Subject: Electric spraying drone, 20 a year

We spray crops under contract on slopes and wet ground where a tractor can't go. We want our own battery-electric multirotor drone for this work, and our workshop will build 20 a year.

It has to lift 100 kg of liquid and hover for 7.5 minutes with that load on one charge. It should spray at least 10 litres a minute, so that a full load is out in ten minutes. Empty, with batteries, it may weigh up to 150 kg. Anything that has to be lifted off for charging must weigh 15 kg or less and come off without tools.

Our landing pads are 3.5 m square, and the turning rotors must stay inside that. Between farms the drone rides on a trailer bed 3.2 m long and 2.3 m wide, with nothing overhanging and no rotors taken off.

It works outdoors in dust and drifting spray, so the electrics need IP54. If one motor or one battery drops out, the pilot must still be able to land. Pilots also come down hard: allow for a level landing with a full load at three times the weight.

The mixing station fills through a hose of 19 mm bore, and its pump stops on a two-wire signal. Filling must end by itself at 100 litres, and the hose stays on the ground.

We are a sheet-metal and machining shop. Our press brake folds up to 2 m. We want to build each drone for under 60,000 euros, and there is 15,000 euros for tooling in all.

The designer's answer:

**What the load asks for**

With an empty mass of about 125 kg and 100 kg of liquid, the drone takes off at 225 kg. Eight rotors would each lift 225 × 9.81 / 8 = 276 N. I size the structure for the brief's limit of 250 kg. Two cases rule: full throttle, which I estimate at 900 N per corner until a thrust stand says otherwise, and the hard landing, 250 × 9.81 × 3 / 4 = 1,840 N on each of four legs.

**Eight rotors on four corners**

Four single rotors are simplest, but each motor would need twice the torque, and losing one loses the drone. Eight separate rotors around a square keep the spare. The trailer holds their outer shafts to about 2.1 m apart, so the discs can be at most 1.05 m across. That gives 6.9 m² of disc and saves some 9% of hover power, but it needs eight motor mounts, and some rotors blow straight onto the beam and batteries.

I choose four coaxial pairs of 1,350 mm propellers, with 5.7 m² of disc. The pods stand 1,540 mm apart lengthwise and 1,776 mm across. The blade tips pass about 70 mm from the plates on the beam's sides.

The front pods lean 8° forward and the rear pods 8° aft. A newton more thrust on one corner then yields 0.888 × sin 8° = 0.12 N m of yaw, against about 20 / 276 = 0.07 N m from rotor drag. It costs 1% of the lift.

**Motors without gears**

Ideal hover power for these discs is 28 kW. With losses I estimate 44 kW from the batteries, at 2,600 rpm and 20 N m on an upper rotor. A bought motor kit of 127 × 40 mm gives 22 N m lasting and 35 N m peak, so it drives the propeller directly.

Each shaft runs in two 6003 bearings. An M8 end screw clamps their inner rings and a spacer against the bell, so one motor works upright or inverted. Four M5 screws carry the torque from bell to hub. The blades pivot on M8 bolts and fold 91° either way, which gets the drone onto the trailer.

**Four batteries, not three**

Hover takes 44 kW × 0.125 h = 5.5 kWh. A pack of 66.6 V and 35 Ah holds 2.33 kWh and weighs about 13.3 kg, of which 11 kg is cells. Three packs would hold enough, but after a failure the other two would each give 660 / 2 = 330 A, above their 300 A fuses. With four, the remaining three give 220 A each.

The packs sit in a row on the beam. Two pins, 8 and 10 mm, locate and key each one, and two thumb screws hold it. Copper bars of 25 × 3 mm tie both ends of the beam together. With a pack out they carry about 110 A, or 1.5 A/mm².

**A riveted beam that the brake can fold**

A moulded carbon shell would be lighter, but its moulds would eat the tooling money. A welded tube frame would still need a sealed box for the wiring. I use a box of folded 5052 sheet, 280 mm wide and 130 mm deep, which is both frame and housing. It is 2,545 mm long, more than the brake takes, so the sides are split near the arms. The middle sides are 1,580 mm, and 3 mm plates bridge the joints.

At three times the weight, each strap pulls with 1.7 kN and each pack presses with 0.44 kN. Between the legs that bends the beam with 1.7 × 0.52 + 0.44 × (0.58 + 0.24), or about 1.24 kN m. Even if the two side channels carry it alone, the stress at the strap windows is about 80 MPa, against some 190 MPa yield.

**Arms, braces and legs from stock tube**

Standard carbon tube needs no tooling. The arms are 45 × 2.5 mm. Full throttle gives 900 N × 0.771 m = 694 N m between the saddles, or about 215 MPa at the cable slot, which lies on the neutral axis. Milled saddles and caps hold each arm at two places. Two 35 mm braces tie the arms together near the pods.

The legs are 40 × 3 mm and splay 31° to a 640 mm track. In the hard landing each bends at its socket with 1,840 N × 0.2 m = 368 N m, or about 122 MPa.

**A tank that hangs low and comes out sideways**

The tank is HDPE, rotationally moulded with 4 mm walls. That suits 20 a year, where a blow mould would not pay. Moulding also gives it baffles against slosh, grooves for the straps and a floor that falls 6° to a keel. Two ratchet straps hold it against bearers under the beam. In the hard landing each strap leg pulls about 1.1 kN, and its hook is rated at 5 kN.

The pump gives 12 L/min at 1.5 bar, and two flat-fan nozzles pass 5.6 L/min each at that pressure. The filling hose joins a dry-break coupling. A level probe stops the station's pump at 100 litres through a wire along the hose. A separate float switch, 10 mm higher, does the same if the probe fails.

**How the shop makes it**

Sheet parts are laser-cut and folded. Rivet holes are drilled in jigs after folding, so bend errors don't spoil the rows. Arm caps and pod clamps are milled from 7075 lying on their sides, so they have plain profiles. Motor bases, bells and shafts are turned. Brace fittings and strap saddles are printed in PA12, since their shapes are awkward to mill. Whether nylon carries their loads without creeping has to be worked out.

**Keeping power and spray apart**

Pack leads drop through grommets to fuse and terminal blocks under the screwed end decks. From there eight fused pairs run inside the arms to plugs at the pods. Signal leads follow the same way. Grommets close the beam's lead holes, sealant beds the seams, and the controllers are potted. The motors stay open for cooling, with sealed bearings. Varnish would be no enclosure for their windings, so the stators are potted too. The resin may stand 3 mm past the core, as the bell turns 1 mm above it.

**Order of assembly and service**

The floor comes first, with bulkheads and busbars, then sides, deck and ends. Legs follow, then the tank, arms, braces, pods, propellers and packs. For service a pack comes off by its plug and two thumb screws. The brace fittings are split, so a brace lifts off with the pods in place. The empty tank slides out over a skid once its straps and plugs are off.

**Check against the brief**

- **Payload and hover:** to be tested. At 44 kW, 7.5 minutes uses 59% of the 9.3 kWh. A cautious estimate of 60 kW would use 80%, but also push the motors past 22 N m. This is the main risk: if a thrust stand confirms it, a stronger motor kit must go in.
- **Spray rate:** 11.2 L/min by rating, to be tested. Losses in the 7 mm passages may not take the nozzles below 1.2 bar, or the rate falls under 10 L/min. I have to work them out first, and widen the passages if need be. A full load takes 100 / 11.2 = 8.9 minutes, longer than the hover target. The drone gets lighter as it sprays, so I estimate 31 kW on average and about 4.6 kWh.
- **Empty mass:** to be weighed. I estimate 125 kg; a cautious sum of the parts gives 136 kg, still under 150 kg.
- **Lift for charging:** met, at about 13.3 of 15 kg and without tools.
- **Landing pad:** met, at 3.13 × 2.91 m of 3.5 m with the rotors turning. That leaves 0.18 m for landing off centre if the drone stands square to the pad, and pilots must show they can hold both. Turned by more than about 16°, the rotors reach past the edge even when centred.
- **Trailer:** met, at about 2.75 × 1.92 m of 3.2 × 2.3 m with blades folded inward and antennas included.
- **IP54:** to be tested. It depends on hand-laid sealant and, in the open motors, on the resin round windings and lead joints; varnish alone would be no enclosure. The packs' case seams and covers have no seals in the model yet, and need them. Before release a test must also show that the potted stators still hold 22 N m without overheating.
- **One motor or battery out:** to be tested. The lift balances on paper, with 450 N on the failed corner and its opposite and 654 N on the others, but that yaws the drone with 50 N m, and the drag of the rotor left alone can add some 33 N m. Whether the other rotors can counter this is still to be worked out; if not, a stronger motor kit must go in. Some motors then run above their lasting torque, so the pilot must land at once.
- **Hard landing:** to be tested. The beam stays under half its yield, but the tubes' maker has yet to state a strength to set against 122 MPa, and the bonded joints need a drop test.
- **Filling:** the hose fits and stays behind. The stop at 100 litres is to be tested. The tank has room for about 190 litres, so with the probe alone a failure could allow a heavy overload. The flight controller won't arm above the mark, but for that it would rely on the same probe. The float switch therefore has contacts of its own, which stop the pump and block arming at about 106 litres. The drone then weighs 136 + 106 = 242 kg, within the 250 kg that its structure is sized for. Both stops use the wire along the hose; if that breaks, the block on arming remains, but filling runs on. This stays open: I must ask whether the station's pump can stop on an open circuit. The switch is to be tested too.
- **Folding limit:** met, at 1.58 of 2 m.
- **Cost and tooling:** not costed. Folded sheet, stock tube, bought motor kits, printed fittings and moulded tanks serve both aims, but quotes and hours must be summed against 60,000 and 15,000 euros before release.

design.py (build123d, millimetres) builds the pieces and their assembly, and ends with product, the parts list, where each made piece names the folder of its shop programs. Its other words: bodies: what moves as one, the first standing still; joins: how the copies of a body hold; joints: a tree, each at 0 in the pose drawn; stops: copies that meet at the end of a range; cables: drawn only; order: each copy with the way it comes from, and how far; show: about six seconds of the product at work; yearly: how many are made in a year; spec: the ratings, loads, sizes and flows of such a product; drives: what moves each axis; tools: tool points with their payload; balances: it walks, flies, swims or balances. Part 1 of 4:

FILE: design.py
"""Heavy-lift spraying multirotor: eight rotors in four coaxial pairs, four battery packs on a riveted beam, a strapped tank.

The nose points to -x. Pieces at the two ends are drawn about their station: x runs outward from the arm's axis.
"""

import math
from collections import namedtuple

from build123d import *


# Layout
ARM_X, ARM_Z, POD_Y = 770, 613, 888
CANT = 8  # front pods lean forward, rear pods aft
BEAM_W, FLOOR_Z, DECK_Z = 280, 446, 576
BEAM_Z = (FLOOR_Z + DECK_Z) / 2

# Fasteners: head diameter, head height, key
CAP_HEADS = {3: (5.5, 3, 2.5), 4: (7, 4, 3), 5: (8.5, 5, 4), 6: (10, 6, 5), 8: (13, 8, 6)}
BUTTON_HEADS = {3: (5.7, 1.65, 2), 4: (7.6, 2.2, 2.5), 6: (10.5, 3.3, 4), 8: (14, 4.4, 5)}
PITCH = {3: 0.5, 4: 0.7, 5: 0.8, 6: 1, 8: 1.25, 10: 1.5}
CLEAR = {3: 3.4, 4: 4.5, 5: 5.5, 6: 6.6, 8: 8.5, 10: 10.5}
CLINCH = {3: (4.2, 6.3, 1.5), 4: (5.4, 7.9, 2), 6: (8.7, 11, 4)}  # hole, body diameter, body height
WASHER_M6, LOCK_NUT_M8 = (6.4, 12, 1.6), (13, 9.2)  # ISO 7089: bore, outside, thickness; ISO 7040: flats, height
SINK_D = 11.2  # ISO 10642 M5
RIVET_D, RIVET_HOLE = 4, 4.2  # ISO 15973; drilled in a jig after folding, 4.1 once painted
STANDOFF_D, STANDOFF_L = 4.2, 8
INSERT_D, INSERT_L = 7, 12  # heat-set, M6
BOND = 0.3  # a bonded bore over its tube
LEAD_IN = 0.5
EDGE_BREAK = 0.3  # on the open cut edges of skins, pack cases and the wheels' bracket; smaller pieces are tumbled
PLUG_GRIP = 0.04

# Beam
SIDE_T, SKIN_T, BEND_R, FLANGE = 2, 1.5, 3, 22
SIDE_H = DECK_Z - FLOOR_Z - 2 * SKIN_T
BEND_OUT = BEND_R + SIDE_T
RIVET_IN, RIVET_PITCH, RIVETS_A_ROW = 14, 100, 15
RIVET_Y = BEAM_W / 2 - RIVET_IN
RIVET_XS = [(k - RIVETS_A_ROW // 2) * RIVET_PITCH for k in range(RIVETS_A_ROW)]
SEAM, SEAM_GAP = 20, 1  # the middle sides end under the joint plates
FLOOR_END, FLOOR_RIVET = 130, 100
WINDOW_X, WINDOW_W, WINDOW_Z0, WINDOW_Z1 = 252, 36, 541, 565
BULKHEAD_XS = (45, 370, ARM_X + RIVET_IN)
BULKHEAD_SIDE, BULKHEAD_TOP, BULKHEAD_RIVET_Y = 92, 224, 70
BUS_WINDOW, DUCT_D, DUCT_Y = (104, 90), 50, 92
JOINT_W, JOINT_T, JOINT_COLUMN, JOINT_ROW = 100, 3, 42, 34
STATION_W, STATION_T, EDGE_SCREW, EDGE_TAP = 88, 10, 34, 11
STATION_POCKET = 6
JOINT_RIVETS = [(x, z) for x in (-JOINT_COLUMN, 0, JOINT_COLUMN) for z in (-JOINT_ROW, JOINT_ROW)]
JOINT_SCREWS = [(x, s * (DECK_Z - FLOOR_Z + STATION_T) / 2) for x in (-EDGE_SCREW, 0, EDGE_SCREW) for s in (-1, 1)]
End = namedtuple("End", "length knee slope screws flat_rivets slope_rivets")
NOSE = End(513, 334, 26, (80, 385, 450), (160, 305), (40, 160))
TAIL = End(492, 417, 45, (80, 260, 430), (160, 275, 390), (50,))
FEED_X, FEED_HOLE = 72, 40  # the arm's leads rise here
LEAD_X, LEAD_HOLE, INNER_LEAD = 76, 35, (396, 32)  # the packs' leads go down here, the inner packs' in a loop
SMALL_HOLE, PUMP_LEAD = 20, (440, -DUCT_Y)
DRAIN_XS, DRAIN_D, DRAIN_BARB = (180, 600), 10, 0.8
DECK_START = STATION_W / 2 + SEAM_GAP

# Arms and braces: roll-wrapped carbon tube
ARM_D, ARM_WALL, ARM_PAST = 45, 2.5, 74
ARM_SLOT, POD_HOLE, POD_HOLE_Y, LINING_T = (44, 24), 24, 22, 1.4  # cable ways on the neutral axis
ROOT_Y, ROOT_W, ROOT_HALF, ROOT_SCREW, ROOT_EAR, ROOT_WALL = 117, 34, 42, 35, 14, 7
KEY_ALONG, KEY_Z, KEY_PLAIN = 10, -6, 10  # a screw through each saddle's side keys the arm, near its neutral axis
SPLIT = 1  # between the halves of a clamp
BRACE_D, BRACE_WALL, BRACE_Y, BRACE_UP, BRACE_PAST = 35, 2, 712, 68, 12
FITTING_W, FITTING_REACH, FITTING_BACK, FITTING_RING = 42, 74, 24, 30
FITTING_SCREW, FITTING_EAR, FITTING_SEAT, FITTING_GAP = 36, (20, 30), 11, 2  # a cap clamps it on the arm
FITTING_PIN, TEE_PIN = 12, 48  # a rivet backs up each bond
SLEEVE_D, SLEEVE_WALL, SLEEVE_L = 50, 2.3, 160

# Pods: z from the arm's axis, y outward from the motor's axis
CLAMP_Y, CLAMP_W, CLAMP_RING, CLAMP_HALF, CLAMP_EAR, CLAMP_SCREW = 66, 16, 33, 45, 13, 38
PAD_Z, PAD_HALF, PAD_SCREW, PAD_TAP = 36, 19, 13, 8.5
DOWEL_D, DOWEL_L, KEY_HOLE = 4, 16, 4.1  # dowels through sleeve and arm set each pod's cant and place
PLATE_T, PLATE_R, PLATE_HALF, PLATE_IN = 5, 42, 29, 150
MOTOR_Z = PAD_Z + PLATE_T
ESC_SIZE, ESC_Y, ESC_SCREWS = (58, 74, 34), -113, (-95, -135)
CONNECTOR_SIZE, CONNECTOR_Y = (16, 35, 26), -42
CONNECTOR_X, CONNECTOR_NOSE = CLAMP_HALF + CONNECTOR_SIZE[0] / 2, (10, 14, 20)

# Motor: z from its foot
MOTOR_D, MOTOR_H = 140, 63
FOOT_D, FOOT_H, FOOT_PCD, SPIGOT_D, SPIGOT_H, DISC_TOP = 76, 7, 64, 40, 2, 11
BEARING_BORE, BEARING_D, BEARING_W, BEARING_RING, BEARING_EDGE = 17, 35, 10, 22.8, 0.3  # 6003
BEARING_ZS, BEARING_SEAT, JOURNAL = (4, 42), BEARING_D - 0.02, BEARING_BORE - 0.01  # seats N7; the journal slides in, and its screw clamps both inner rings
SHOULDER_D, SHOULDER_RELIEF, CORE_BORE = 31, 1, 23
SPACER_D, SPACER_BORE, SPACER_L = 22, 17.1, BEARING_ZS[1] - BEARING_ZS[0] - BEARING_W  # as long as the shoulders are apart
CORE_TOP = BEARING_ZS[1] + BEARING_W
STATOR_D, STATOR_BORE, STATOR_Z, STATOR_H, STATOR_STEP, TEETH, WINDING = 127, 48, 15, 40, 52, 36, 3
MAGNET_BORE, MAGNET_D, MAGNET_H, MAGNET_T, POLES = 128, 136, STATOR_H + 2, 2, 42
MAGNET_Z = STATOR_Z + (STATOR_H - MAGNET_H) / 2
BELL_RIM, BELL_CAP, BELL_BOSS_D, BELL_BOSS_H, BELL_STEP, BELL_CHAMFER = 12, 4, 46, 9, 133, 4
Slots = namedtuple("Slots", "r w count arc")
VENTS, RIM_SLOTS, RIM_SLOT_DEPTH = Slots(53, 15, 6, 30), Slots(66, 5, 12, 16), BELL_CAP + 0.5
SEAT_D, SEAT_PRESS, HEAD_D, HEAD_H, SHAFT_END, SHAFT_TAP = 18, 0.05, 22, 3, BEARING_ZS[0] + 0.5, 17
END_WASHER = (8.4, 24, 2)  # ISO 7093 M8: bore, outside, thickness
FOOT_SCREWS = [(FOOT_PCD / 2 * math.cos(math.radians(a)), FOOT_PCD / 2 * math.sin(math.radians(a))) for a in (45, 135, 225, 315)]

# Propeller: z from the bell's top
PROP_D, PIVOT_R, ROOT_T, ROOT_R, NECK_L, WASHER_T, WASHER_D = 1350, 38, 14, 14.5, 27, 1, 28
HUB_T, HUB_W, HUB_END, HUB_CAP_T, WALL_X0, WALL_X1, WALL_GAP = 11, 44, 17, 6, 16, 23, 0.2
HUB_SCREWS = [(x, y) for x in (-9.5, 9.5) for y in (-13.5, 13.5)]
BLADE_Z = HUB_T + WASHER_T + ROOT_T / 2
HUB_CAP_Z = BLADE_Z + ROOT_T / 2 + WASHER_T
PIVOT_BOLT_L, PIVOT_THREAD, PIVOT_HOLE, PIVOT_HEAD = 38, 12, 8.2, (13, 5.3)  # hexagon: flats, height
PIVOT_SLOT, PIVOT_SINK = (8, PIVOT_HEAD[0] + 0.2), 5.5  # under the hub, a slot keeps each head from turning
HUB_ACCESS = 9.5  # the hub's screws pass through the cap
FOLD = math.degrees(math.atan2(HUB_W / 2, WALL_X1 - PIVOT_R) - math.asin(ROOT_R / math.hypot(HUB_W / 2, PIVOT_R - WALL_X1)))
HOVER_RPM, PEAK_RPM, RATED_TORQUE, PEAK_TORQUE = 2600, 3250, 22, 35
# span from the pivot, chord, thickness, trailing edge, pitch angle, lead, rise
BLADE_ROWS = [(20, 27, 9, 9, 0, 5.4, 0), (36, 30, 10, 7, 4, 5, 0), (56, 50, 11, 3, 14, 3, 2), (85, 80, 11, 1.5, 20, 0, 4), (125, 92, 10, 1, 20, -1, 6),
              (200, 88, 8.5, 1, 17, 0, 8), (300, 76, 7, 1, 13, 0, 9), (400, 63, 5.5, 1, 10, 0, 8), (500, 51, 4, 1, 8.5, -1, 4), (575, 43, 3, 1, 7, -4, -3),
              (PROP_D / 2 - PIVOT_R - 1, 30, 2, 1, 6, -14, -14)]
# pod: its x and y side; upper and lower rotor: hand (1 is anticlockwise from above), hub angle, fold of the two blades
PODS = {"front left": (-1, -1, (1, 133, -6, 6), (-1, 81, 0, -1)), "front right": (-1, 1, (-1, 37, -2, 2), (1, 46, 0, 0)),
        "rear right": (1, 1, (1, 10, 3, -1), (-1, 45, 0, 0)), "rear left": (1, -1, (-1, 5, -1, 0), (1, 156, 0, 0))}

# Landing gear
LEG_D, LEG_WALL, SPLAY, TRACK = 40, 3, 31, 640
SKID_D, SKID_WALL, SKID_FRONT, SKID_REAR = 30, 2, 818, 862
TEE_R, TEE_D, TEE_W, TEE_NECK, TEE_FLOOR, TEE_TOP = 19, 47, 46, 26, 19, 60
SOCKET_D, SOCKET_W, SOCKET_T, SOCKET_HEEL, SOCKET_IN, SOCKET_OUT, SOCKET_FILLET = 50, 48, 10, 26, 48, 64, 6.5
SOCKET_FLOOR, SOCKET_NECK, SOCKET_END, SOCKET_BOLT = 26, 46, 92, 80
SOCKET_SCREWS = [(x, u) for x in (-15, 15) for u in (-40, 55)]
LEG_PLATE_T, SOCKET_SINK = 16, 6
LEG_TOP_Z = FLOOR_Z - LEG_PLATE_T
LEG_TOP_Y = TRACK / 2 - (LEG_TOP_Z - TEE_R) * math.tan(math.radians(SPLAY))
LEG_SPAN = (LEG_TOP_Z - TEE_R) / math.cos(math.radians(SPLAY))
LEG_L = LEG_SPAN - SOCKET_FLOOR - TEE_FLOOR

# Battery packs: x outward from the pack's middle, z from its underside
PACK_XS, PACK_L, PACK_W, PACK_H = (186, 526), 224, 259, 147
PACK_FLANGE, PACK_LIP, PACK_BEND, LID_T, SEAL_T = 20, 11, 2, 3, 1
LID_Z, LID_SCREW_Y = PACK_H + SEAL_T, 114
CASE_SCREW_X, CASE_SCREW_Y = PACK_L / 2 - 12, 50
TAB_Y, TAB_W, TAB_XS, MAT_T = 105, 28, (-134, 150), 3
TAB_SCREWS, TAB_PINS = [(TAB_XS[0], -TAB_Y), (TAB_XS[1], TAB_Y)], {8: (TAB_XS[0], TAB_Y), 10: (TAB_XS[1], -TAB_Y)}  # two sizes of pin key the pack
PIN_H, PIN_TAPER, PIN_PLAY, FERRULE_D, FERRULE_H, FERRULE_HOLE, THUMB_L = 18, 12, 0.5, 14, 4, 10, 15
PACK_Z = DECK_Z + MAT_T
LID_SLOT, LID_SLOT_PITCH = (40, 216), 58
HANDLE_D, HANDLE_X, HANDLE_Y, HANDLE_H, HANDLE_R, HANDLE_TAP = 8, 99, 83, 33, 12, 9
COVER_SIZE, COVER_Z, COVER_WALL, COVER_BOSS, COVER_SCREW = (250, 82, 24), 61, 2, 11, (117, 33)
COVER_RIB, COVER_RIB_PITCH = (2, 72, 3), 7
DISPLAY_SIZE, DISPLAY_AT = (58, 16), (-8, 24)  # across and up from the cover's middle
ON_KEY_D, ON_KEY_AT = 12, (20, -22)
SOCKET_SIZE, SOCKET_AT, POLE_Y = (50, 26), (-62, -9), 7.5
BMS_SIZE, BMS_AT, BMS_SCREW = (118, 66, 14), (30, 2), 50
FUSE_SIZE, FUSE_AT, FUSE_SCREW = (64, 20, 18), (-74, 24), 22
PACK_DUCT, PACK_DUCTS = 20, [(-104, -9), (104, 0)]  # plus and minus leave the cells far apart
PLUG_SIZE = (56, 30, 36)
CELLS, CELL_T, CELL_L, CELL_H, CELL_PAD_T, LINER_T = 18, 13.6, 180, 140, 6, 3
END_PAD = (140, 120, PACK_L / 2 - SIDE_T - CELL_L / 2)
CELL_Z = SKIN_T + LINER_T

# Busbars and avionics
BAR_Y, BAR_W, BAR_T, POST_H, POST_PITCH = 22, 25, 3, 30, 400
BLOCK_X, BLOCK_SIZE, BLOCK_SCREW, BLOCK_OUT, BLOCK_FOOT = ARM_X + 82, (104, 56, 26), 30, 10, 4  # under the screwed decks; each is held by two screws
BAR_Z = FLOOR_Z + SKIN_T + POST_H
PACK_WAY, DRIVE_WAYS, CONVERTER_WAY, WAY_YS = -44, (6, 18), 44, (16, 44)  # where the leads enter a block
BLOCK_TOP = BAR_Z + BAR_T + BLOCK_SIZE[2]
BAR_POSTS, BLOCK_POSTS = [-POST_PITCH, 0, POST_PITCH], [s * BLOCK_X + u for s in (-1, 1) for u in (-BLOCK_SCREW, BLOCK_SCREW)]
TRAY_X, TRAY_SIZE, MOUNT_H = 230, (170, 220), 15
TRAY_Z = FLOOR_Z + SKIN_T + MOUNT_H
TRAY_TOP = TRAY_Z + SIDE_T
MOUNTS = [(x, y) for x in (-75, 75) for y in (-98, 98)]
UNIT_SCREW, MAIN_SIZE, RADIO_SIZE, RADIO_Y = 35, (94, 44, 30), (80, 34, 18), 85
BOARD_T, BOARD_HOLE, POWER_PITCH = 1.6, 3.2, 3.96  # the 24 V plugs are JST VH
SUPPLY_SIZE, SUPPLY_Y = (110, 70), -62
SUPPLY_HOLES = [(x, y) for x in (-50, 50) for y in (-30, 30)]
SUPPLY_PLUGS = {"in": (-32, 27), "reserve": (-32, -28), "pump": (32, 27), "link": (4, 27), "power 1": (-12, -28), "power 2": (8, -28), "control": (30, -28)}
HUB_SIZE, HUB_Y = (130, 36), 46
HUB_HOLES = [(x, 0) for x in (-59, 0, 59)]
HUB_PLUGS = {"drive 1": (-48, 12), "drive 2": (-28, 12), "drive 3": (28, 12), "drive 4": (48, 12),
             "outer pack": (-40, -12), "inner pack": (-18, -12), "trunk": (16, -12), "local": (40, -12), "throttles": (0, 12)}

# Antennas and sensors, on M8 studs
STUD_L, AERIAL_IN, AERIAL_Y = 12, 18, 106
CAMERA_AT, NOSE_WHIP_AT, RANGE_AT = (91, 0), (91, -75), (165, -92)  # up the nose's slope, and across
TAIL_WHIP_AT, STUB_AT = (66, -100), (180, -60)
STOP_AT, STOP_HOLE = (50, 548), 16.2
PANEL_X, PANEL_SIZE, PANEL_RISE, PANEL_RIM, PANEL_T = 242, (244, 256), 35, 20, 14
PANEL_FEET, PANEL_SCREWS = (85, 95), (60, 60)

# Tank, straps and plumbing
TANK_SIZE, TANK_Z, TANK_R, TANK_WALL = (1010, 600, 322), 231, 25, 4
TANK_TOP, EAVES_Y = TANK_Z + TANK_SIZE[2] / 2, TANK_SIZE[1] / 2 - TANK_R
ROOF, RIDGE_Y = 8, 152  # the top rises at this angle from its eaves to a flat under the beam
FALL, KEEL_FRONT = 6, 150  # the floor falls at this angle to a keel, which runs out toward the front
SUMP_SIZE, SUMP_Z, SUMP_R, SUMP_RAMP, SUMP_RUN = (50, 84, 80), 36, 8, 20, 80  # at the keel's rear end; its flat is so long and wide
BAFFLE_AT, BAFFLE_SIZE, BAFFLE_R, BAFFLE_END_R, BAFFLE_DRAFT, MOUTH_R = (150, 150), (130, 170, 130), 45, 12, 12, 12  # open to the oven's air
CHANNEL_Z, CHANNEL_R = TANK_TOP + 1, 10  # across the roof the straps' grooves deepen to a seat for the bearers
STRAP_X, STRAP_W, STRAP_T, GROOVE_FLAT, GROOVE_MOUTH, GROOVE_DEPTH = 280, 25, 1.5, 48, 80, 8
SADDLE_R, SADDLE_Y, SADDLE_Z = 8, 136, 549
SADDLE_PLAY, SADDLE_SHOULDER, STRAP_SLOT = 0.3, 4, (STRAP_W + 3, 5)
RING_R, RING_WIRE, RING_ALONG, HOOK_R, HOOK_WIRE, HOOK_L = 18.5, 5, 104, 9, 6, 36
RATCHET_ZS, SPOOL_AT, SPOOL_R = (232, 156), (-20, 15), 7
FILLER_AT, FILLER_HOLE, FILLER_THREAD = (0, 217), 112, 116  # beside the beam, on the right
PORT_AT, PORT_HOLE, PORT_BORE, ELBOW_OUT = (30, 332), 32, 24, 32  # the filling hose couples here, and is taken off before flight
LEVEL_AT, LEVEL_HOLE, LEVEL_PROBE = (140, -195), 12, 200
SWITCH_AT, SWITCH_HOLE, SWITCH_DROP, FLOAT_D = (60, LEVEL_AT[1]), 24, 150, 20  # its float trips 10 mm above the level of 100 litres
HOSE_D, HOSE_BORE, HOSE_TOP, BARB_L, TAPE_W = 24, 19, 308, 28, 20
TAPE_ALONG = (52, 1835)
HOSE_Y = -TANK_SIZE[1] / 2 - ELBOW_OUT
HOSE_WAY = [(PORT_AT[0], HOSE_Y, HOSE_TOP), (PORT_AT[0], HOSE_Y, 205), (-80, -328, 124), (-190, -316, 62), (-300, -262, 17), (-720, -246, 17), (-900, -150, 17),
            (-1220, -92, 17), (-1480, 18, 17), (-1730, 214, 17)]
HOSE_R = 70
BEARER_W, BEARER_L, BEARER_FOOT, TANK_PAD_T, BEARER_RIVET_Y = 56, 276, 24, 6, 100
BEARER_H = FLOOR_Z - CHANNEL_Z - TANK_PAD_T
BEARER_RIVET_X = BEARER_W / 2 + BEARER_FOOT - 9
WHEEL_D, WHEEL_W, WHEEL_X, WHEEL_Z, AXLE_D = 90, 20, 580, 80, 12  # the wheels hang clear of a landing's stroke, and touch once the straps are off
BRACKET_HALF, BRACKET_H, BRACKET_Z, EAR_W = 252, 140, 150, 50
BOSS_Y, BOSS_PITCH, BOSS_H = 200, 80, 12  # a pair of bosses takes each wheel's overhang

# Spray set, on the wheels' bracket behind the tank: x across, y up from the bracket's middle, z aft from its face
SUMP_BOSS_Y, SUMP_BOSS_Z, SUMP_HOLE, SUMP_BOSS_H, PIPE_THREAD, PIPE_PITCH = 22, 62, 26, 16, 21, 1.814  # R1/2, taper
LINE_D, LINE_BORE, LINE_R, TAIL_L, PASSAGE = 15, 10, 40, 18, 7
PICKUP_D, PICKUP_X = 13, -300  # the pickup lies in the keel, forward, where the liquid runs in flight
UPPER_Y, UPPER_OUT, LOWER_Y, LOWER_OUT, TURN_X, FOOT_T = 30, 35, -52, 15, -228, 4  # pump and valve lie on the upper line, the nozzles on the lower
PUMP_HEAD, PUMP_MOTOR, PUMP_SCREWS = 60, (54, 95), [(x, y) for x in (50, 100) for y in (-32, 32)]
FLOW_X, VALVE_X, VALVE_L, VALVE_SCREWS = -44, -105, 50, [(0, -24), (0, 24)]
NOZZLE_X, NOZZLE_BODY, NOZZLE_SCREWS, NOZZLE_THREAD = 150, 30, [(-9, 23), (9, 23)], 13.2  # R1/4, taper

MIN = (Align.CENTER, Align.CENTER, Align.MIN)
MAX = (Align.CENTER, Align.CENTER, Align.MAX)


def sin(degrees):
    return math.sin(math.radians(degrees))


def cos(degrees):
    return math.cos(math.radians(degrees))


def tan(degrees):
    return math.tan(math.radians(degrees))


def corners(x, y):
    return [(a, b) for a in (-x, x) for b in (-y, y)]


def left_of(way):
    return Vector(-way.Y, way.X)


# Leads
RED, BLACK, GREY = "red rubber", "black rubber", "grey rubber"
PACK_LEAD_D, FEED_D, PHASE_D, SIGNAL_D, LINK_T, CORE_D = 11.5, 6, 5.5, 3.5, 2.5, 2.4
FEED_OFF, CAN_OFF, BUNDLE_Y, SIGNAL_OFF, LINK_OFF = 3.2, 8.5, 7.4, -10, 2.5  # how the leads lie side by side
CORES = {RED: 1.25, BLACK: -1.25}  # the two cores of a light pair
SWITCH_OFF = 5  # the level switch's lead lies beside the row of spray leads
SPRAY_LEADS = {"pump -": (BLACK, -5.4), "pump +": (RED, -3.6), "valve +": (RED, -1.8), "valve -": (BLACK, 0), "flow": (GREY, 1.8), "level +": (RED, 3.6), "level -": (BLACK, 5.4)}

# The line that hanger, ring, hook and strap follow, in (y, z): from the saddle to the tank's rounded edge
STRAP_R = TANK_R - GROOVE_DEPTH
STRAP_RUN = Vector(EAVES_Y - SADDLE_Y, TANK_TOP - TANK_R - SADDLE_Z)
STRAP_ANGLE = math.degrees(math.atan2(STRAP_RUN.Y, STRAP_RUN.X) + math.asin((STRAP_R - SADDLE_R) / STRAP_RUN.length))
STRAP_WAY = Vector(cos(STRAP_ANGLE), sin(STRAP_ANGLE))
STRAP_START = Vector(SADDLE_Y, SADDLE_Z) + left_of(STRAP_WAY) * SADDLE_R
HOOK_ALONG = RING_ALONG + RING_R + HOOK_R - (RING_WIRE + HOOK_WIRE) / 2
EYE_ALONG = HOOK_ALONG + HOOK_L + HOOK_R + 12


def on_strap(along, off=0):
    return STRAP_START + STRAP_WAY * along + left_of(STRAP_WAY) * off


# Sketches that several pieces share


def folded(plane, points, t, r):
    """Section of a strip that lies left of the way through the points, bent with the inside radius r (one, or one a bend)."""
    points = [Vector(p) for p in points]
    radii = r if isinstance(r, list) else [r] * (len(points) - 2)
    ways = [(b - a).normalized() for a, b in zip(points, points[1:])]
    with BuildSketch() as section:
        with BuildLine():
            for off in (0, t):
                here = points[0] + left_of(ways[0]) * off
                for corner, a, b, radius in zip(points[1:], ways, ways[1:], radii):
                    turn = math.atan2(a.cross(b).Z, a.dot(b))
                    run = (radius + t * (turn > 0)) * math.tan(abs(turn) / 2)
                    start, end = corner - a * run + left_of(a) * off, corner + b * run + left_of(b) * off
                    if (start - here).length > 1e-6:
                        Line(here, start)
                    TangentArc(start, end, tangent=a)
                    here = end
                if (points[-1] + left_of(ways[-1]) * off - here).length > 1e-6:
                    Line(here, points[-1] + left_of(ways[-1]) * off)
            Line(points[0], points[0] + left_of(ways[0]) * t)
            Line(points[-1], points[-1] + left_of(ways[-1]) * t)
        make_face()
    return plane * section.sketch


def flange(a, b, leg, t=SIDE_T, r=BEND_R):
    """Section, length and way of a flange that rises from the web's edge a to b; the web lies left of that edge."""
    a, b = Vector(a), Vector(b)
    way = (b - a).normalized()
    plane = Plane(origin=a, x_dir=-left_of(way), z_dir=-way)
    return folded(plane, [(0, 0), (r + t, 0), (r + t, leg)], t, r), (b - a).length, way


def half_section(points):
    """Half section (radius, z) of a turned piece."""
    with BuildSketch(Plane.XZ) as section:
        with BuildLine():
            Polyline(*points, close=True)
        make_face()
    return section.sketch


def arc_slots(slots, z):
    with BuildSketch(Plane.XY.offset(z)) as ring:
        for k in range(slots.count):
            middle = 90 + k * 360 / slots.count
            SlotArc(Edge.make_circle(slots.r, start_angle=middle - slots.arc / 2, end_angle=middle + slots.arc / 2), slots.w)
    return ring.sketch


def hub_outline():
    with BuildSketch() as outline:
        lean = math.degrees(math.acos(HUB_END / math.hypot(PIVOT_R - WALL_X1, HUB_W / 2)))
        angle = math.degrees(math.atan2(HUB_W / 2, WALL_X1 - PIVOT_R)) - lean
        x, y = PIVOT_R + HUB_END * cos(angle), HUB_END * sin(angle)
        Polygon((-x, -y), (-WALL_X1, -HUB_W / 2), (WALL_X1, -HUB_W / 2), (x, -y), (x, y), (WALL_X1, HUB_W / 2), (-WALL_X1, HUB_W / 2), (-x, y), align=None)
        with Locations((-PIVOT_R, 0), (PIVOT_R, 0)):
            Circle(HUB_END)
    return outline.sketch


def entry(d, reach):
    """A round hole, or with reach a slot that runs so far toward -x."""
    with BuildSketch() as outline:
        Circle(d / 2)
        if reach:
            Rectangle(reach, d, align=(Align.MAX, Align.CENTER))
    return outline.sketch


def on_roof(x, y):
    """A place on a slope of the tank's top, z pointing out."""
    return Pos(x, y, TANK_TOP - TANK_R + TANK_R / cos(ROOF) + (EAVES_Y - abs(y)) * tan(ROOF)) * Rot(-math.copysign(ROOF, y), 0, 0)


def floor_z(y):
    """Of the tank's underside."""
    return TANK_Z - TANK_SIZE[2] / 2 + TANK_R - TANK_R / cos(FALL) - (EAVES_Y - abs(y)) * tan(FALL)


def on_slope(end, along, y):
    """A place on the outside of a belly's slope, z pointing out; the belly's flat underside is z = 0."""
    return Plane(origin=(end.knee + along * cos(end.slope), y, along * sin(end.slope)), x_dir=(cos(end.slope), 0, sin(end.slope)), z_dir=(sin(end.slope), 0, -cos(end.slope))).location


def face_depth(end):
    return DECK_Z - FLOOR_Z - (end.length - SKIN_T - 0.5 - end.knee) * tan(end.slope)


# Beam


def make_beam_side():
    x, y = ARM_X + SEAM, SIDE_H / 2 - BEND_OUT
    with BuildPart() as side:
        with BuildSketch():
            Rectangle(2 * x, 2 * y)
            with Locations([(s * WINDOW_X, (WINDOW_Z0 + WINDOW_Z1) / 2 - BEAM_Z) for s in (-1, 1)]):
                RectangleRounded(WINDOW_W, WINDOW_Z1 - WINDOW_Z0, 2, mode=Mode.SUBTRACT)
            with Locations([(s * (ARM_X + u), v) for s in (-1, 1) for u, v in JOINT_RIVETS if u < SEAM]):
                Circle(RIVET_HOLE / 2, mode=Mode.SUBTRACT)
        extrude(amount=SIDE_T)
        extrude(*flange((-x, -y), (x, -y), FLANGE))
        extrude(*flange((x, y), (-x, y), FLANGE))
        with BuildSketch(Plane.XZ):
            with Locations([(u, RIVET_IN) for u in RIVET_XS]):
                Circle(RIVET_HOLE / 2)
        extrude(amount=SIDE_H, both=True, mode=Mode.SUBTRACT)
    return side.part


def end_side(end, hand):
    x0, x1, y = SEAM + SEAM_GAP, end.length - SKIN_T - 0.5, SIDE_H / 2 - BEND_OUT
    knee = Vector(end.knee - (SKIN_T + BEND_OUT) * tan(end.slope / 2), -y)
    up = Vector(cos(end.slope), sin(end.slope))
    tip = knee + up * ((x1 - knee.X) / up.X)
    with BuildPart() as side:
        with BuildSketch():
            Polygon((x0, -y), knee, tip, (x1, y), (x0, y), align=None)
            with Locations([(u, v) for u, v in JOINT_RIVETS if u > SEAM]):
                Circle(RIVET_HOLE / 2, mode=Mode.SUBTRACT)
        extrude(amount=SIDE_T)
        extrude(*flange((x0, -y), (knee.X - SIDE_T, -y), FLANGE))
        extrude(*flange(knee + up * SIDE_T, tip - up * BEND_OUT, FLANGE))
        extrude(*flange((x1 - BEND_R, y), (x0, y), FLANGE))
        with Locations([Pos(u, SIDE_H / 2, RIVET_IN) * Rot(-90, 0, 0) for u in end.screws]):
            Hole(CLINCH[4][0] / 2, 2 * SIDE_T)
        with Locations([Pos(u, -SIDE_H / 2, RIVET_IN) * Rot(90, 0, 0) for u in (FLOOR_RIVET, *end.flat_rivets)]):
            Hole(RIVET_HOLE / 2, 2 * SIDE_T)
        with Locations([Pos(0, FLOOR_Z - BEAM_Z, RIVET_IN) * Rot(-90, 0, 0) * on_slope(end, s, 0) for s in end.slope_rivets]):
            Hole(RIVET_HOLE / 2, SKIN_T + 2 * SIDE_T)
        if hand < 0:
            mirror(about=Plane.YZ, mode=Mode.REPLACE)
    return side.part


def make_nose_side_left():
    return end_side(NOSE, 1)


def make_nose_side_right():
    return end_side(NOSE, -1)


def make_tail_side_left():
    return end_side(TAIL, -1)


def make_tail_side_right():
    return end_side(TAIL, 1)


EDGE_RIVETS = [(x, y) for x in RIVET_XS for y in (-RIVET_Y, RIVET_Y)]
BULKHEAD_RIVETS = [p for x in BULKHEAD_XS[:-1] for p in corners(x - RIVET_IN, BULKHEAD_RIVET_Y)]
BEARER_RIVETS = [(s * STRAP_X + x, y) for s in (-1, 1) for x, y in corners(BEARER_RIVET_X, BEARER_RIVET_Y)]
PACK_SCREWS = [(s * (x + u), y) for s in (-1, 1) for x in PACK_XS for u in TAB_XS for y in (-TAB_Y, TAB_Y)]
INNER_LEADS = [(s * INNER_LEAD[0], s * INNER_LEAD[1]) for s in (-1, 1)]
POSTS = [(x, y) for x in BAR_POSTS + BLOCK_POSTS for y in (-BAR_Y, BAR_Y)]
DRAINS = [(s * x, 0) for x in DRAIN_XS for s in (-1, 1)]


def make_beam_deck():
    with BuildPart() as deck:
        with BuildSketch():
            Rectangle(2 * ARM_X + STATION_W, BEAM_W)
        extrude(amount=SKIN_T)
        with Locations(EDGE_RIVETS + BULKHEAD_RIVETS):
            Hole(RIVET_HOLE / 2)
        with Locations(PACK_SCREWS):
            Hole(CLINCH[6][0] / 2)
        with Locations(INNER_LEADS):
            Hole(LEAD_HOLE / 2)
    return deck.part


def make_beam_floor():
    with BuildPart() as floor:
        with BuildSketch():
            Rectangle(2 * (ARM_X + FLOOR_END), BEAM_W)
        extrude(amount=SKIN_T)
        with Locations(EDGE_RIVETS + BULKHEAD_RIVETS + BEARER_RIVETS + corners(ARM_X + FLOOR_RIVET, RIVET_Y)):
            Hole(RIVET_HOLE / 2)
        with Locations(POSTS):
            Hole(CLEAR[6] / 2)
        with Locations(PUMP_LEAD):
            Hole(SMALL_HOLE / 2)
        with Locations(DRAINS):
            Hole(DRAIN_D / 2)
    return floor.part


def end_deck(end):
    with BuildPart() as deck:
        profile = [(end.length, -face_depth(end)), (end.length, 0), (DECK_START, 0)]
        extrude(folded(Plane.XZ, profile, SKIN_T, BEND_R), BEAM_W / 2, both=True)
        with Locations([(x, y) for x in end.screws for y in (-RIVET_Y, RIVET_Y)]):
            Hole(CLEAR[4] / 2)
        with Locations([(end.length - AERIAL_IN, y) for y in (-AERIAL_Y, AERIAL_Y)]):
            Hole(CLEAR[8] / 2)
        for x, y, hole in ((FEED_X, 0, FEED_HOLE), (LEAD_X, SOCKET_AT[0], LEAD_HOLE)):  # open slots: the deck slides off its leads
            extrude(Pos(x, y) * entry(hole, x), -SKIN_T, mode=Mode.SUBTRACT)
        if end is NOSE:
            with Locations((PANEL_X, 0)):
                Hole(SMALL_HOLE / 2)
                with Locations(corners(*PANEL_FEET)):
                    Hole(CLEAR[4] / 2)
        else:
            with Locations(Pos(end.length, STOP_AT[0], STOP_AT[1] - DECK_Z) * Rot(0, 90, 0)):
                Hole(STOP_HOLE / 2, 2 * SKIN_T)
    return deck.part


def make_nose_deck():
    return end_deck(NOSE)


def make_tail_deck():
    return end_deck(TAIL)


def belly(end, studs):
    with BuildPart() as pan:
        profile = [(FLOOR_END + SEAM_GAP, 0), (end.knee, 0), (end.length - SKIN_T - 0.5, DECK_Z - FLOOR_Z - face_depth(end))]
        extrude(folded(Plane.XZ, profile, SKIN_T, BEND_R), BEAM_W / 2, both=True)
        with Locations([(x, y) for x in end.flat_rivets for y in (-RIVET_Y, RIVET_Y)]):
            Hole(RIVET_HOLE / 2)
        with Locations([on_slope(end, s, y) for s in end.slope_rivets for y in (-RIVET_Y, RIVET_Y)]):
            Hole(RIVET_HOLE / 2, 2 * SKIN_T)
        with Locations([(TRAY_X + x, y) for x, y in MOUNTS]):
            Hole(CLEAR[4] / 2)
        with Locations(studs):
            Hole(CLEAR[8] / 2, 2 * SKIN_T)
    return pan.part


def make_nose_belly():
    return belly(NOSE, [on_slope(NOSE, *at) for at in (CAMERA_AT, NOSE_WHIP_AT, RANGE_AT)])


def make_tail_belly():
    return belly(TAIL, [on_slope(TAIL, *TAIL_WHIP_AT), Pos(*STUB_AT)])


def make_bulkhead():
    x, y, u, v = BEAM_W / 2 - SIDE_T - BEND_OUT, SIDE_H / 2 - BEND_OUT, BULKHEAD_TOP / 2, BULKHEAD_SIDE / 2
    rim = [(-u, -y), (u, -y), (x, -v), (x, v), (u, y), (-u, y), (-x, v), (-x, -v)]
    with BuildPart() as bulkhead:
        with BuildSketch():
            Polygon(*rim, align=None)
            RectangleRounded(*BUS_WINDOW, 8, mode=Mode.SUBTRACT)
            with Locations((-DUCT_Y, 0), (DUCT_Y, 0)):
                Circle(DUCT_D / 2, mode=Mode.SUBTRACT)
        extrude(amount=SIDE_T)
        for a, b in zip(rim[::2], rim[1::2]):
            extrude(*flange(a, b, FLANGE))
        with Locations([Pos(s * BULKHEAD_RIVET_Y, 0, RIVET_IN) * Rot(90, 0, 0) for s in (-1, 1)]):
            Hole(RIVET_HOLE / 2)
        with Locations([Pos(0, s * JOINT_ROW, RIVET_IN) * Rot(0, 90, 0) for s in (-1, 1)]):
            Hole(RIVET_HOLE / 2)
    return bulkhead.part


def make_joint_plate():
    with BuildPart() as plate:
        with BuildSketch() as outline:
            Rectangle(JOINT_W, DECK_Z - FLOOR_Z)
            Rectangle(STATION_W, DECK_Z - FLOOR_Z + 2 * STATION_T + 2)
            fillet(outline.vertices(), 2)
        extrude(amount=JOINT_T)
        with Locations(JOINT_RIVETS):
            Hole(RIVET_HOLE / 2)
        with Locations(JOINT_SCREWS):
            Hole(CLEAR[4] / 2)
    return plate.part


def edge_holes(top):
    """In both ends of a station's plate, for the joint plates' screws."""
    return [Pos(x, s * BEAM_W / 2, top - STATION_T / 2) * Rot(-90 * s, 0, 0) for x in (-EDGE_SCREW, 0, EDGE_SCREW) for s in (-1, 1)]


LEG_PLATE_HOLES = [(x, s * (LEG_TOP_Y + u)) for s in (-1, 1) for x, u in SOCKET_SCREWS]


def make_arm_plate():
    with BuildPart() as plate:
        Box(STATION_W, BEAM_W, STATION_T, align=MIN)
        with BuildSketch():  # lightening pocket
            RectangleRounded(STATION_W - 20, 2 * (ROOT_Y - ROOT_W), 10)
        extrude(amount=STATION_POCKET, mode=Mode.SUBTRACT)
        with Locations(corners(ROOT_SCREW, ROOT_Y)):
            Hole(6 / 2)  # M6
        with Locations(edge_holes(STATION_T)):
            Hole(4 / 2, EDGE_TAP)  # M4
    return plate.part


def make_leg_plate():
    with BuildPart() as plate:
        Box(STATION_W, BEAM_W, LEG_PLATE_T, align=MIN)
        with Locations([(x, y, LEG_PLATE_T) for x, y in LEG_PLATE_HOLES]):
            CounterBoreHole(CLEAR[6] / 2, 11 / 2, SOCKET_SINK)
        with Locations(edge_holes(LEG_PLATE_T)):
            Hole(4 / 2, EDGE_TAP)  # M4
    return plate.part


def make_tank_bearer():
    """A top hat with closed ends, which lies in the channel across the tank's roof."""
    x, y, foot, u = BEARER_W / 2, BEARER_L / 2 - BEND_OUT, BEARER_W / 2 + BEARER_FOOT, BEARER_W / 2 - BEND_OUT - SIDE_T
    with BuildPart() as bearer:
        profile = [(-foot, BEARER_H - SIDE_T), (-x, BEARER_H - SIDE_T), (-x, 0), (x, 0), (x, BEARER_H - SIDE_T), (foot, BEARER_H - SIDE_T)]
        extrude(folded(Plane.XZ, profile, SIDE_T, BEND_R), y, both=True)
        extrude(*flange((-u, -y), (u, -y), BEARER_H - BEND_R))
        extrude(*flange((u, y), (-u, y), BEARER_H - BEND_R))
        with Locations(corners(BEARER_RIVET_X, BEARER_RIVET_Y)):
            Hole(RIVET_HOLE / 2)
    return bearer.part


def make_tank_pad():
    with BuildPart() as pad:
        with BuildSketch():
            RectangleRounded(BEARER_W - 2 * BEND_OUT, BEARER_L - 2 * BEND_OUT, 4)
        extrude(amount=TANK_PAD_T)
    return pad.part


def make_strap_saddle():
    """A closed strut across the beam, which the hanger runs through. It stands on both sills and shuts both windows; the hanger bears on its round ends."""
    w, sill, lintel, inside = WINDOW_W - 2 * SADDLE_PLAY, WINDOW_Z0 - SADDLE_Z, WINDOW_Z1 - SADDLE_Z - SADDLE_PLAY, BEAM_W / 2 - SIDE_T
    with BuildPart() as saddle:
        with BuildSketch(Plane.ZX) as strut:
            Rectangle(lintel, w, align=(Align.MIN, Align.CENTER))
            fillet(strut.vertices(), 2)
        extrude(amount=inside)
        with BuildSketch(Plane.ZX.offset(inside)):
            with Locations(((sill + lintel) / 2, 0)):
                RectangleRounded(lintel - sill + 2 * SADDLE_SHOULDER, w + 2 * SADDLE_SHOULDER, 3)
        extrude(amount=-SADDLE_R)
        with BuildSketch(Plane.ZX.offset(inside)):
            with Locations(((sill + lintel) / 2, 0)):
                RectangleRounded(lintel - sill, w, 2)
        extrude(amount=SIDE_T)
        with Locations((0, 0, SADDLE_R)):
            Box(STRAP_SLOT[0], BEAM_W, STRAP_SLOT[1], align=MIN, mode=Mode.SUBTRACT)
        with Locations((0, SADDLE_Y, 0)):
            Box(STRAP_SLOT[0], SADDLE_R, SADDLE_R, align=(Align.CENTER, Align.MIN, Align.MIN), mode=Mode.SUBTRACT)
            Cylinder(SADDLE_R, w - 4, rotation=(0, 90, 0))
        mirror(about=Plane.XZ)
    return saddle.part


# Arms, braces and landing gear


def tube(d, wall, length):
    with BuildPart() as piece:
        with BuildSketch():
            Circle(d / 2)
            Circle(d / 2 - wall, mode=Mode.SUBTRACT)
        extrude(amount=length)
    return piece.part


def make_arm():
    with BuildPart() as arm:
        with BuildSketch(Plane.XZ):
            Circle(ARM_D / 2)
            Circle(ARM_D / 2 - ARM_WALL, mode=Mode.SUBTRACT)
        extrude(amount=POD_Y + ARM_PAST, both=True)
        with BuildSketch(Plane.YZ):
            SlotOverall(*ARM_SLOT)
        extrude(amount=ARM_D, mode=Mode.SUBTRACT)
        with Locations([Pos(0, s * (POD_Y + POD_HOLE_Y), 0) * Rot(0, 90 + CANT, 0) for s in (-1, 1)]):
            Hole(POD_HOLE / 2, ARM_D)
        with Locations([Pos(0, s * (POD_Y + CLAMP_Y), 0) * Rot(0, CANT, 0) for s in (-1, 1)]):
            Hole(KEY_HOLE / 2, ARM_D)
        with Locations([Pos(ARM_D / 2, s * ROOT_Y - KEY_ALONG, KEY_Z) * Rot(0, 90, 0) for s in (-1, 1)]):
            Hole(KEY_HOLE / 2, ARM_D / 2)
    return arm.part


def lining(length, width, outer_r):
    """A rubber edge for a hole in the arm's wall: x out through the hole, y along the arm."""
    with BuildPart() as edge:
        for over, r in ((2, outer_r), (0, ARM_D / 2 - ARM_WALL - 0.5), (-LINING_T, None)):
            with BuildSketch(Plane.YZ):
                SlotOverall(length + 2 * over, width + 2 * over) if length > width else Circle(width / 2 + over)
            extrude(amount=outer_r + 2, mode=Mode.ADD if r else Mode.SUBTRACT)
            if r:
                Cylinder(r, 2 * length, rotation=(90, 0, 0), mode=Mode.SUBTRACT)
        Cylinder(outer_r + 1, 2 * length, rotation=(90, 0, 0), mode=Mode.INTERSECT)
    return edge.part


def make_arm_grommet():
    return lining(*ARM_SLOT, ARM_D / 2)


def make_pod_grommet():
    return lining(POD_HOLE, POD_HOLE, SLEEVE_D / 2)


def make_brace():
    length = 2 * (ARM_X + BRACE_PAST)
    with BuildPart() as brace:
        add(tube(BRACE_D, BRACE_WALL, length))
        with Locations([Pos(-BRACE_D / 2, 0, z) * Rot(0, 90, 0) for z in (BRACE_PAST + FITTING_PIN, length - BRACE_PAST - FITTING_PIN)]):
            Hole(RIVET_HOLE / 2, BRACE_D / 2)
    return brace.part


def make_skid():
    return tube(SKID_D, SKID_WALL, SKID_FRONT + SKID_REAR)


def make_leg():
    with BuildPart() as leg:
        with BuildSketch():
            Circle(LEG_D / 2)
            Circle(LEG_D / 2 - LEG_WALL, mode=Mode.SUBTRACT)
        extrude(amount=LEG_L)
        with Locations(Pos(0, 0, SOCKET_BOLT - SOCKET_FLOOR) * Rot(0, 90, 0)):
            Hole(CLEAR[6] / 2)
        with Locations(Pos(0, LEG_D / 2, LEG_L + TEE_FLOOR - TEE_PIN) * Rot(90, 0, 0)):
            Hole(RIVET_HOLE / 2, LEG_D / 2)
    return leg.part


def make_skid_plug():  # without its ribs
    with BuildPart() as plug:
        Cylinder(SKID_D / 2, 4, align=MIN)
        fillet(plug.edges().sort_by(Axis.Z)[-1], 2)
        Cylinder(SKID_D / 2 - SKID_WALL + PLUG_GRIP / 2, 14, align=MAX)
        Cylinder(SKID_D / 2 - SKID_WALL - 2, 14, align=MAX, mode=Mode.SUBTRACT)
    return plug.part


SADDLE_KEY = Pos(ROOT_HALF, KEY_Z, KEY_ALONG) * Rot(0, 90, 0)


def make_arm_saddle():
    """Lies on its side: z runs along the arm."""
    base = DECK_Z + STATION_T - ARM_Z
    with BuildPart() as saddle:
        with BuildSketch():
            with Locations((0, base)):
                Rectangle(2 * ROOT_HALF, -base - SPLIT / 2, align=(Align.CENTER, Align.MIN))
            Circle(ARM_D / 2, mode=Mode.SUBTRACT)
        extrude(amount=ROOT_W / 2, both=True)
        with Locations([Pos(s * ROOT_SCREW, 0, 0) * Rot(-90, 0, 0) for s in (-1, 1)]):
            Hole(CLEAR[6] / 2)
        with Locations(SADDLE_KEY):
            CounterBoreHole(4 / 2, CLEAR[4] / 2, KEY_PLAIN, ROOT_HALF)  # M4
    return saddle.part


def make_arm_cap():
    with BuildPart() as cap:
        with BuildSketch() as outline:
            Circle(ARM_D / 2 + ROOT_WALL)
            Rectangle(2 * ROOT_HALF, 2 * ROOT_EAR)
            fillet(outline.vertices().filter_by(lambda v: abs(v.Y - ROOT_EAR) < 0.01 and abs(v.X) < ROOT_SCREW), 6.5)
            Circle(ARM_D / 2, mode=Mode.SUBTRACT)
            split(bisect_by=Plane.ZX.offset(SPLIT / 2))
        extrude(amount=ROOT_W / 2, both=True)
        with Locations([Pos(s * ROOT_SCREW, 0, 0) * Rot(-90, 0, 0) for s in (-1, 1)]):
            Hole(CLEAR[6] / 2)
    return cap.part


def fitting_section(side):
    """Above (1) or below (-1) the arm's axis."""
    r = FITTING_W / 2
    with BuildSketch(Plane.XZ) as web:
        Circle(FITTING_RING)
        Polygon((FITTING_BACK, 0), (FITTING_BACK, BRACE_UP), (-FITTING_REACH, BRACE_UP), (-FITTING_REACH, BRACE_UP - r - 6), (-FITTING_RING - 16, -r), (0, -FITTING_RING + 2), align=None)
        with Locations((FITTING_SCREW, FITTING_EAR[1] / 2 - FITTING_SEAT)):
            RectangleRounded(*FITTING_EAR, 2)
        fillet(web.vertices().filter_by(lambda v: v.X < -FITTING_RING and v.Y < BRACE_UP - 1), 16)
        Circle(ARM_D / 2, mode=Mode.SUBTRACT)
        split(bisect_by=Plane.ZX.offset(side * FITTING_GAP / 2), keep=Keep.TOP if side > 0 else Keep.BOTTOM)
    return web.sketch


FITTING_SCREWS = [(-FITTING_SCREW, 0), (FITTING_SCREW, 0)]
FITTING_RIVET = Pos(-FITTING_PIN, 0, BRACE_UP + FITTING_W / 2)


def make_brace_fitting():
    """The arm runs along y through the origin, the brace along -x."""
    with BuildPart() as fitting:
        extrude(fitting_section(1), FITTING_W / 2, both=True)
        with BuildSketch(Plane.YZ.offset(-FITTING_REACH)):
            with Locations((0, BRACE_UP)):
                Circle(FITTING_W / 2)
        extrude(amount=FITTING_REACH + FITTING_BACK)
        with BuildSketch(Plane.YZ.offset(BRACE_PAST)):
            with Locations((0, BRACE_UP)):
                Circle((BRACE_D + BOND) / 2)
        extrude(amount=-2 * FITTING_REACH, mode=Mode.SUBTRACT)
        with Locations(FITTING_SCREWS):
            Hole(INSERT_D / 2, FITTING_GAP / 2 + INSERT_L + 2)
        with Locations(FITTING_RIVET):
            Hole(RIVET_HOLE / 2, FITTING_W / 2)
    return fitting.part


def make_brace_cap():
    with BuildPart() as cap:
        extrude(fitting_section(-1), FITTING_W / 2, both=True)
        with Locations([Pos(x, y, -FITTING_RING) * Rot(180, 0, 0) for x, y in FITTING_SCREWS]):
            CounterBoreHole(7 / 2, WASHER_M6[1] / 2 + 1, FITTING_RING - FITTING_SEAT, FITTING_RING)  # ISO 273 coarse
    return cap.part


def across_socket(u, w):
    """(y, z) in the socket of a point u outboard of the leg's axis and w below the flange's top."""
    return u * cos(SPLAY) - w * sin(SPLAY), u * sin(SPLAY) + w * cos(SPLAY)


SOCKET_HOLES = [Pos(x, *across_socket(u, 0)) * Rot(180 + SPLAY, 0, 0) for x, u in SOCKET_SCREWS]


def make_leg_socket():
    """z runs down the leg from the flange's top."""
    r = SOCKET_D / 2
    roots = [(y, (t + y * sin(SPLAY)) / cos(SPLAY)) for y, t in ((r, SOCKET_T), (-r, SOCKET_HEEL))]
    with BuildPart() as socket:
        with BuildSketch(Plane.YZ) as outline:
            Polygon(across_socket(-SOCKET_IN, 0), across_socket(SOCKET_OUT, 0), across_socket(SOCKET_OUT, SOCKET_T), roots[0], (r, SOCKET_NECK), (-r, SOCKET_NECK), roots[1],
                    across_socket(-SOCKET_IN, SOCKET_HEEL), align=None)
            fillet(outline.vertices().filter_by(lambda v: abs(abs(v.X) - r) < 0.01 and v.Y < SOCKET_NECK - 1), SOCKET_FILLET)
        extrude(amount=SOCKET_W / 2, both=True)
        with BuildSketch(Plane.XY.offset(SOCKET_NECK)):
            Circle(r - 0.2)
            Rectangle(SOCKET_W, SOCKET_D, mode=Mode.INTERSECT)
        extrude(amount=SOCKET_END - SOCKET_NECK)
        with Locations((0, 0, SOCKET_END)):
            CounterSinkHole((LEG_D + BOND) / 2, (LEG_D + BOND) / 2 + 0.5, SOCKET_END - SOCKET_FLOOR, 90)
        with Locations(Pos(0, 0, SOCKET_BOLT) * Rot(0, 90, 0)):
            Hole(CLEAR[6] / 2)
        with Locations(SOCKET_HOLES):
            Hole(6 / 2, SOCKET_T + 5)  # M6
    return socket.part


TEE_RIVET = Pos(0, 0.2 - TEE_W / 2, TEE_PIN) * Rot(90, 0, 0)
TUBE_GRIP = TEE_W / 2 - LEG_D / 2 + LEG_WALL

def make_skid_tee():
    """The skid runs along x through the origin, the leg up z."""
    r = TEE_D / 2
    with BuildPart() as tee:
        with BuildSketch(Plane.YZ):
            lean = math.degrees(math.atan2(TEE_FLOOR, r) - math.acos(TEE_R / math.hypot(r, TEE_FLOOR)))
            y, z = TEE_R * cos(lean), TEE_R * sin(lean)
            Circle(TEE_R)
            Polygon((-y, z), (y, z), (r, TEE_FLOOR), (r, TEE_NECK), (-r, TEE_NECK), (-r, TEE_FLOOR), align=None)
            Circle((SKID_D + BOND) / 2, mode=Mode.SUBTRACT)
        extrude(amount=TEE_W / 2, both=True)
        with BuildSketch(Plane.XY.offset(TEE_NECK)):
            Circle(TEE_W / 2 - 0.2)
        extrude(amount=TEE_TOP - TEE_NECK)
        with Locations((0, 0, TEE_TOP)):
            CounterSinkHole((LEG_D + BOND) / 2, (LEG_D + BOND) / 2 + 0.5, TEE_TOP - TEE_FLOOR, 90)
        with Locations(TEE_RIVET):
            Hole(RIVET_HOLE / 2, TEE_W / 2)
    return tee.part


# Pods


def make_pod_sleeve():
    """z runs inboard from the arm's end."""
    with BuildPart() as sleeve:
        with BuildSketch():
            Circle(SLEEVE_D / 2)
            Circle(SLEEVE_D / 2 - SLEEVE_WALL, mode=Mode.SUBTRACT)
        extrude(amount=SLEEVE_L)
        with Locations(Pos(0, 0, ARM_PAST - POD_HOLE_Y) * Rot(0, 90, 0)):
            Hole(POD_HOLE / 2)
        with Locations(Pos(0, 0, ARM_PAST - CLAMP_Y) * Rot(90, 0, 0)):
            Hole(KEY_HOLE / 2)
    return sleeve.part


def make_pod_clamp():
    """Half a clamp, on its side: one ear is drilled, the other tapped, so that two alike make a pair."""
    with BuildPart() as clamp:
        with BuildSketch() as outline:
            Circle(CLAMP_RING)
            Rectangle(2 * CLAMP_HALF, 2 * CLAMP_EAR + SPLIT)
            Rectangle(2 * PAD_HALF, 2 * PAD_Z)
            fillet(outline.vertices().filter_by(lambda v: abs(math.hypot(v.X, v.Y) - CLAMP_RING) < 0.01 and v.Y > 0), 4.5)
            Circle(SLEEVE_D / 2, mode=Mode.SUBTRACT)
            split(bisect_by=Plane.ZX.offset(SPLIT / 2))
        extrude(amount=CLAMP_W / 2, both=True)
        with Locations(Pos(CLAMP_SCREW, 0, 0) * Rot(-90, 0, 0)):
            Hole(CLEAR[5] / 2)
        with Locations(Pos(-CLAMP_SCREW, 0, 0) * Rot(-90, 0, 0)):
            Hole(5 / 2)  # M5
        with Locations([Pos(s * PAD_SCREW, PAD_Z, 0) * Rot(-90, 0, 0) for s in (-1, 1)]):
            Hole(5 / 2, PAD_TAP)  # M5
        with Locations(Rot(90, 0, 0)):
            Hole(DOWEL_D / 2)
    return clamp.part


def make_motor_plate():
    with BuildPart() as plate:
        with BuildSketch() as outline:
            with Locations((0, -PLATE_IN)):
                Rectangle(2 * PLATE_HALF, PLATE_IN + ARM_PAST, align=(Align.CENTER, Align.MIN))
            Circle(PLATE_R)
            fillet(outline.vertices().filter_by(lambda v: abs(abs(v.X) - PLATE_HALF) < 0.01), 8)
        extrude(amount=PLATE_T)
        with Locations((0, 0, PLATE_T)):
            CounterSinkHole(SPIGOT_D / 2, SPIGOT_D / 2 + LEAD_IN, counter_sink_angle=90)
        with Locations(FOOT_SCREWS):
            Hole(CLEAR[6] / 2)
        with Locations([(0, y) for y in ESC_SCREWS]):
            Hole(CLEAR[4] / 2)
        with Locations([(x, y, PLATE_T) for x, y in corners(PAD_SCREW, CLAMP_Y)]):
            CounterSinkHole(CLEAR[5] / 2, SINK_D / 2, counter_sink_angle=90)
    return plate.part


BASE_LOWER = [((SPIGOT_D - 0.05) / 2 - 0.4, -SPIGOT_H), ((SPIGOT_D - 0.05) / 2, 0.4 - SPIGOT_H), ((SPIGOT_D - 0.05) / 2, 0), (FOOT_D / 2, 0), (FOOT_D / 2, FOOT_H),
              (MOTOR_D / 2 - 2, FOOT_H), (MOTOR_D / 2, FOOT_H + 2)]
BASE_UPPER = [((STATOR_BORE - 0.05) / 2 - 0.5, CORE_TOP), ((STATOR_BORE - 0.05) / 2, CORE_TOP - 0.5), ((STATOR_BORE - 0.05) / 2, STATOR_Z), (STATOR_STEP / 2, STATOR_Z),
              (STATOR_STEP / 2, DISC_TOP), (MOTOR_D / 2, DISC_TOP)]


def bearing_seat(mouth, shoulder):
    """From its mouth inward; the shoulder bears on the outer ring only."""
    way = math.copysign(1, shoulder - mouth)
    relief = shoulder + way * SHOULDER_RELIEF
    return [(BEARING_SEAT / 2 + LEAD_IN, mouth), (BEARING_SEAT / 2, mouth + way * LEAD_IN), (BEARING_SEAT / 2, shoulder), (SHOULDER_D / 2, shoulder), (SHOULDER_D / 2, relief), (CORE_BORE / 2, relief)]


BASE_LOWER_BORE, BASE_UPPER_BORE = bearing_seat(-SPIGOT_H, BEARING_ZS[0] + BEARING_W), bearing_seat(CORE_TOP, BEARING_ZS[1])


def make_motor_base():
    with BuildPart() as base:
        revolve(half_section(BASE_LOWER + BASE_UPPER[::-1] + BASE_UPPER_BORE + BASE_LOWER_BORE[::-1]), Axis.Z)
        extrude(arc_slots(VENTS, 0), DISC_TOP, mode=Mode.SUBTRACT)
        with Locations(FOOT_SCREWS):
            Hole(6 / 2)  # M6
    return base.part


BELL_OUTSIDE = [(MOTOR_D / 2 - BELL_CHAMFER, MOTOR_H), (MOTOR_D / 2, MOTOR_H - BELL_CHAMFER), (MOTOR_D / 2, BELL_RIM)]
BELL_INSIDE = [(MAGNET_D / 2 + 0.5, BELL_RIM), (MAGNET_D / 2, BELL_RIM + 0.5), (MAGNET_D / 2, MAGNET_Z + MAGNET_H), (BELL_STEP / 2, MAGNET_Z + MAGNET_H), (BELL_STEP / 2, MOTOR_H - BELL_CAP),
               (BELL_BOSS_D / 2, MOTOR_H - BELL_CAP), (BELL_BOSS_D / 2, MOTOR_H - BELL_BOSS_H), (HEAD_D / 2, MOTOR_H - BELL_BOSS_H), (HEAD_D / 2, CORE_TOP)]


def make_motor_bell():
    with BuildPart() as bell:
        revolve(half_section(BELL_OUTSIDE + BELL_INSIDE + [(SEAT_D / 2, CORE_TOP), (SEAT_D / 2, MOTOR_H - 0.5), (SEAT_D / 2 + 0.5, MOTOR_H)]), Axis.Z)
        extrude(arc_slots(VENTS, MOTOR_H), -BELL_CAP, mode=Mode.SUBTRACT)
        extrude(arc_slots(RIM_SLOTS, MOTOR_H), -RIM_SLOT_DEPTH, mode=Mode.SUBTRACT)
        with Locations(HUB_SCREWS):
            Hole(5 / 2)  # M5
    return bell.part


SHAFT_OUTLINE = [(JOURNAL / 2 - 0.5, SHAFT_END), (JOURNAL / 2, SHAFT_END + 0.5), (JOURNAL / 2, CORE_TOP + 0.2), ((SEAT_D + SEAT_PRESS) / 2, CORE_TOP + 1.2),
                 ((SEAT_D + SEAT_PRESS) / 2, MOTOR_H), ((HEAD_D - 0.05) / 2, MOTOR_H), ((HEAD_D - 0.05) / 2, MOTOR_H + HEAD_H - 0.5), (HEAD_D / 2 - 0.5, MOTOR_H + HEAD_H)]


def make_motor_shaft():  # its head centres the hub
    with BuildPart() as shaft:
        revolve(half_section([(0, SHAFT_END), *SHAFT_OUTLINE, (0, MOTOR_H + HEAD_H)]), Axis.Z)
        with Locations((0, 0, SHAFT_END)):
            Hole(8 / 2, SHAFT_TAP)  # M8
    return shaft.part


def make_bearing_spacer():
    with BuildPart() as spacer:
        add(tube(SPACER_D, (SPACER_D - SPACER_BORE) / 2, SPACER_L))
        chamfer(spacer.edges().filter_by(GeomType.CIRCLE).sort_by(SortBy.RADIUS)[:2], LEAD_IN)
    return spacer.part


def make_stator():  # resin fills its slots and covers its end turns
    r = STATOR_D / 2
    with BuildPart() as stator:
        with BuildSketch():
            Circle(r)
            with PolarLocations(r, TEETH):
                Rectangle(4, 2, mode=Mode.SUBTRACT)  # slot mouths
            Circle(STATOR_BORE / 2, mode=Mode.SUBTRACT)
            with PolarLocations(STATOR_BORE / 2 + 10, 6):
                Circle(6.5, mode=Mode.SUBTRACT)  # air holes in the carrier
        extrude(amount=STATOR_H)
        chamfer(stator.edges().filter_by(GeomType.CIRCLE).filter_by(lambda e: abs(e.radius - STATOR_BORE / 2) < 0.01), LEAD_IN)
        revolve(half_section([(r - 20, 0), (r - 18, -WINDING), (r - 5, -WINDING), (r - 3, 0), (r - 3, STATOR_H), (r - 5, STATOR_H + WINDING), (r - 18, STATOR_H + WINDING), (r - 20, STATOR_H)]), Axis.Z)
    return stator.part
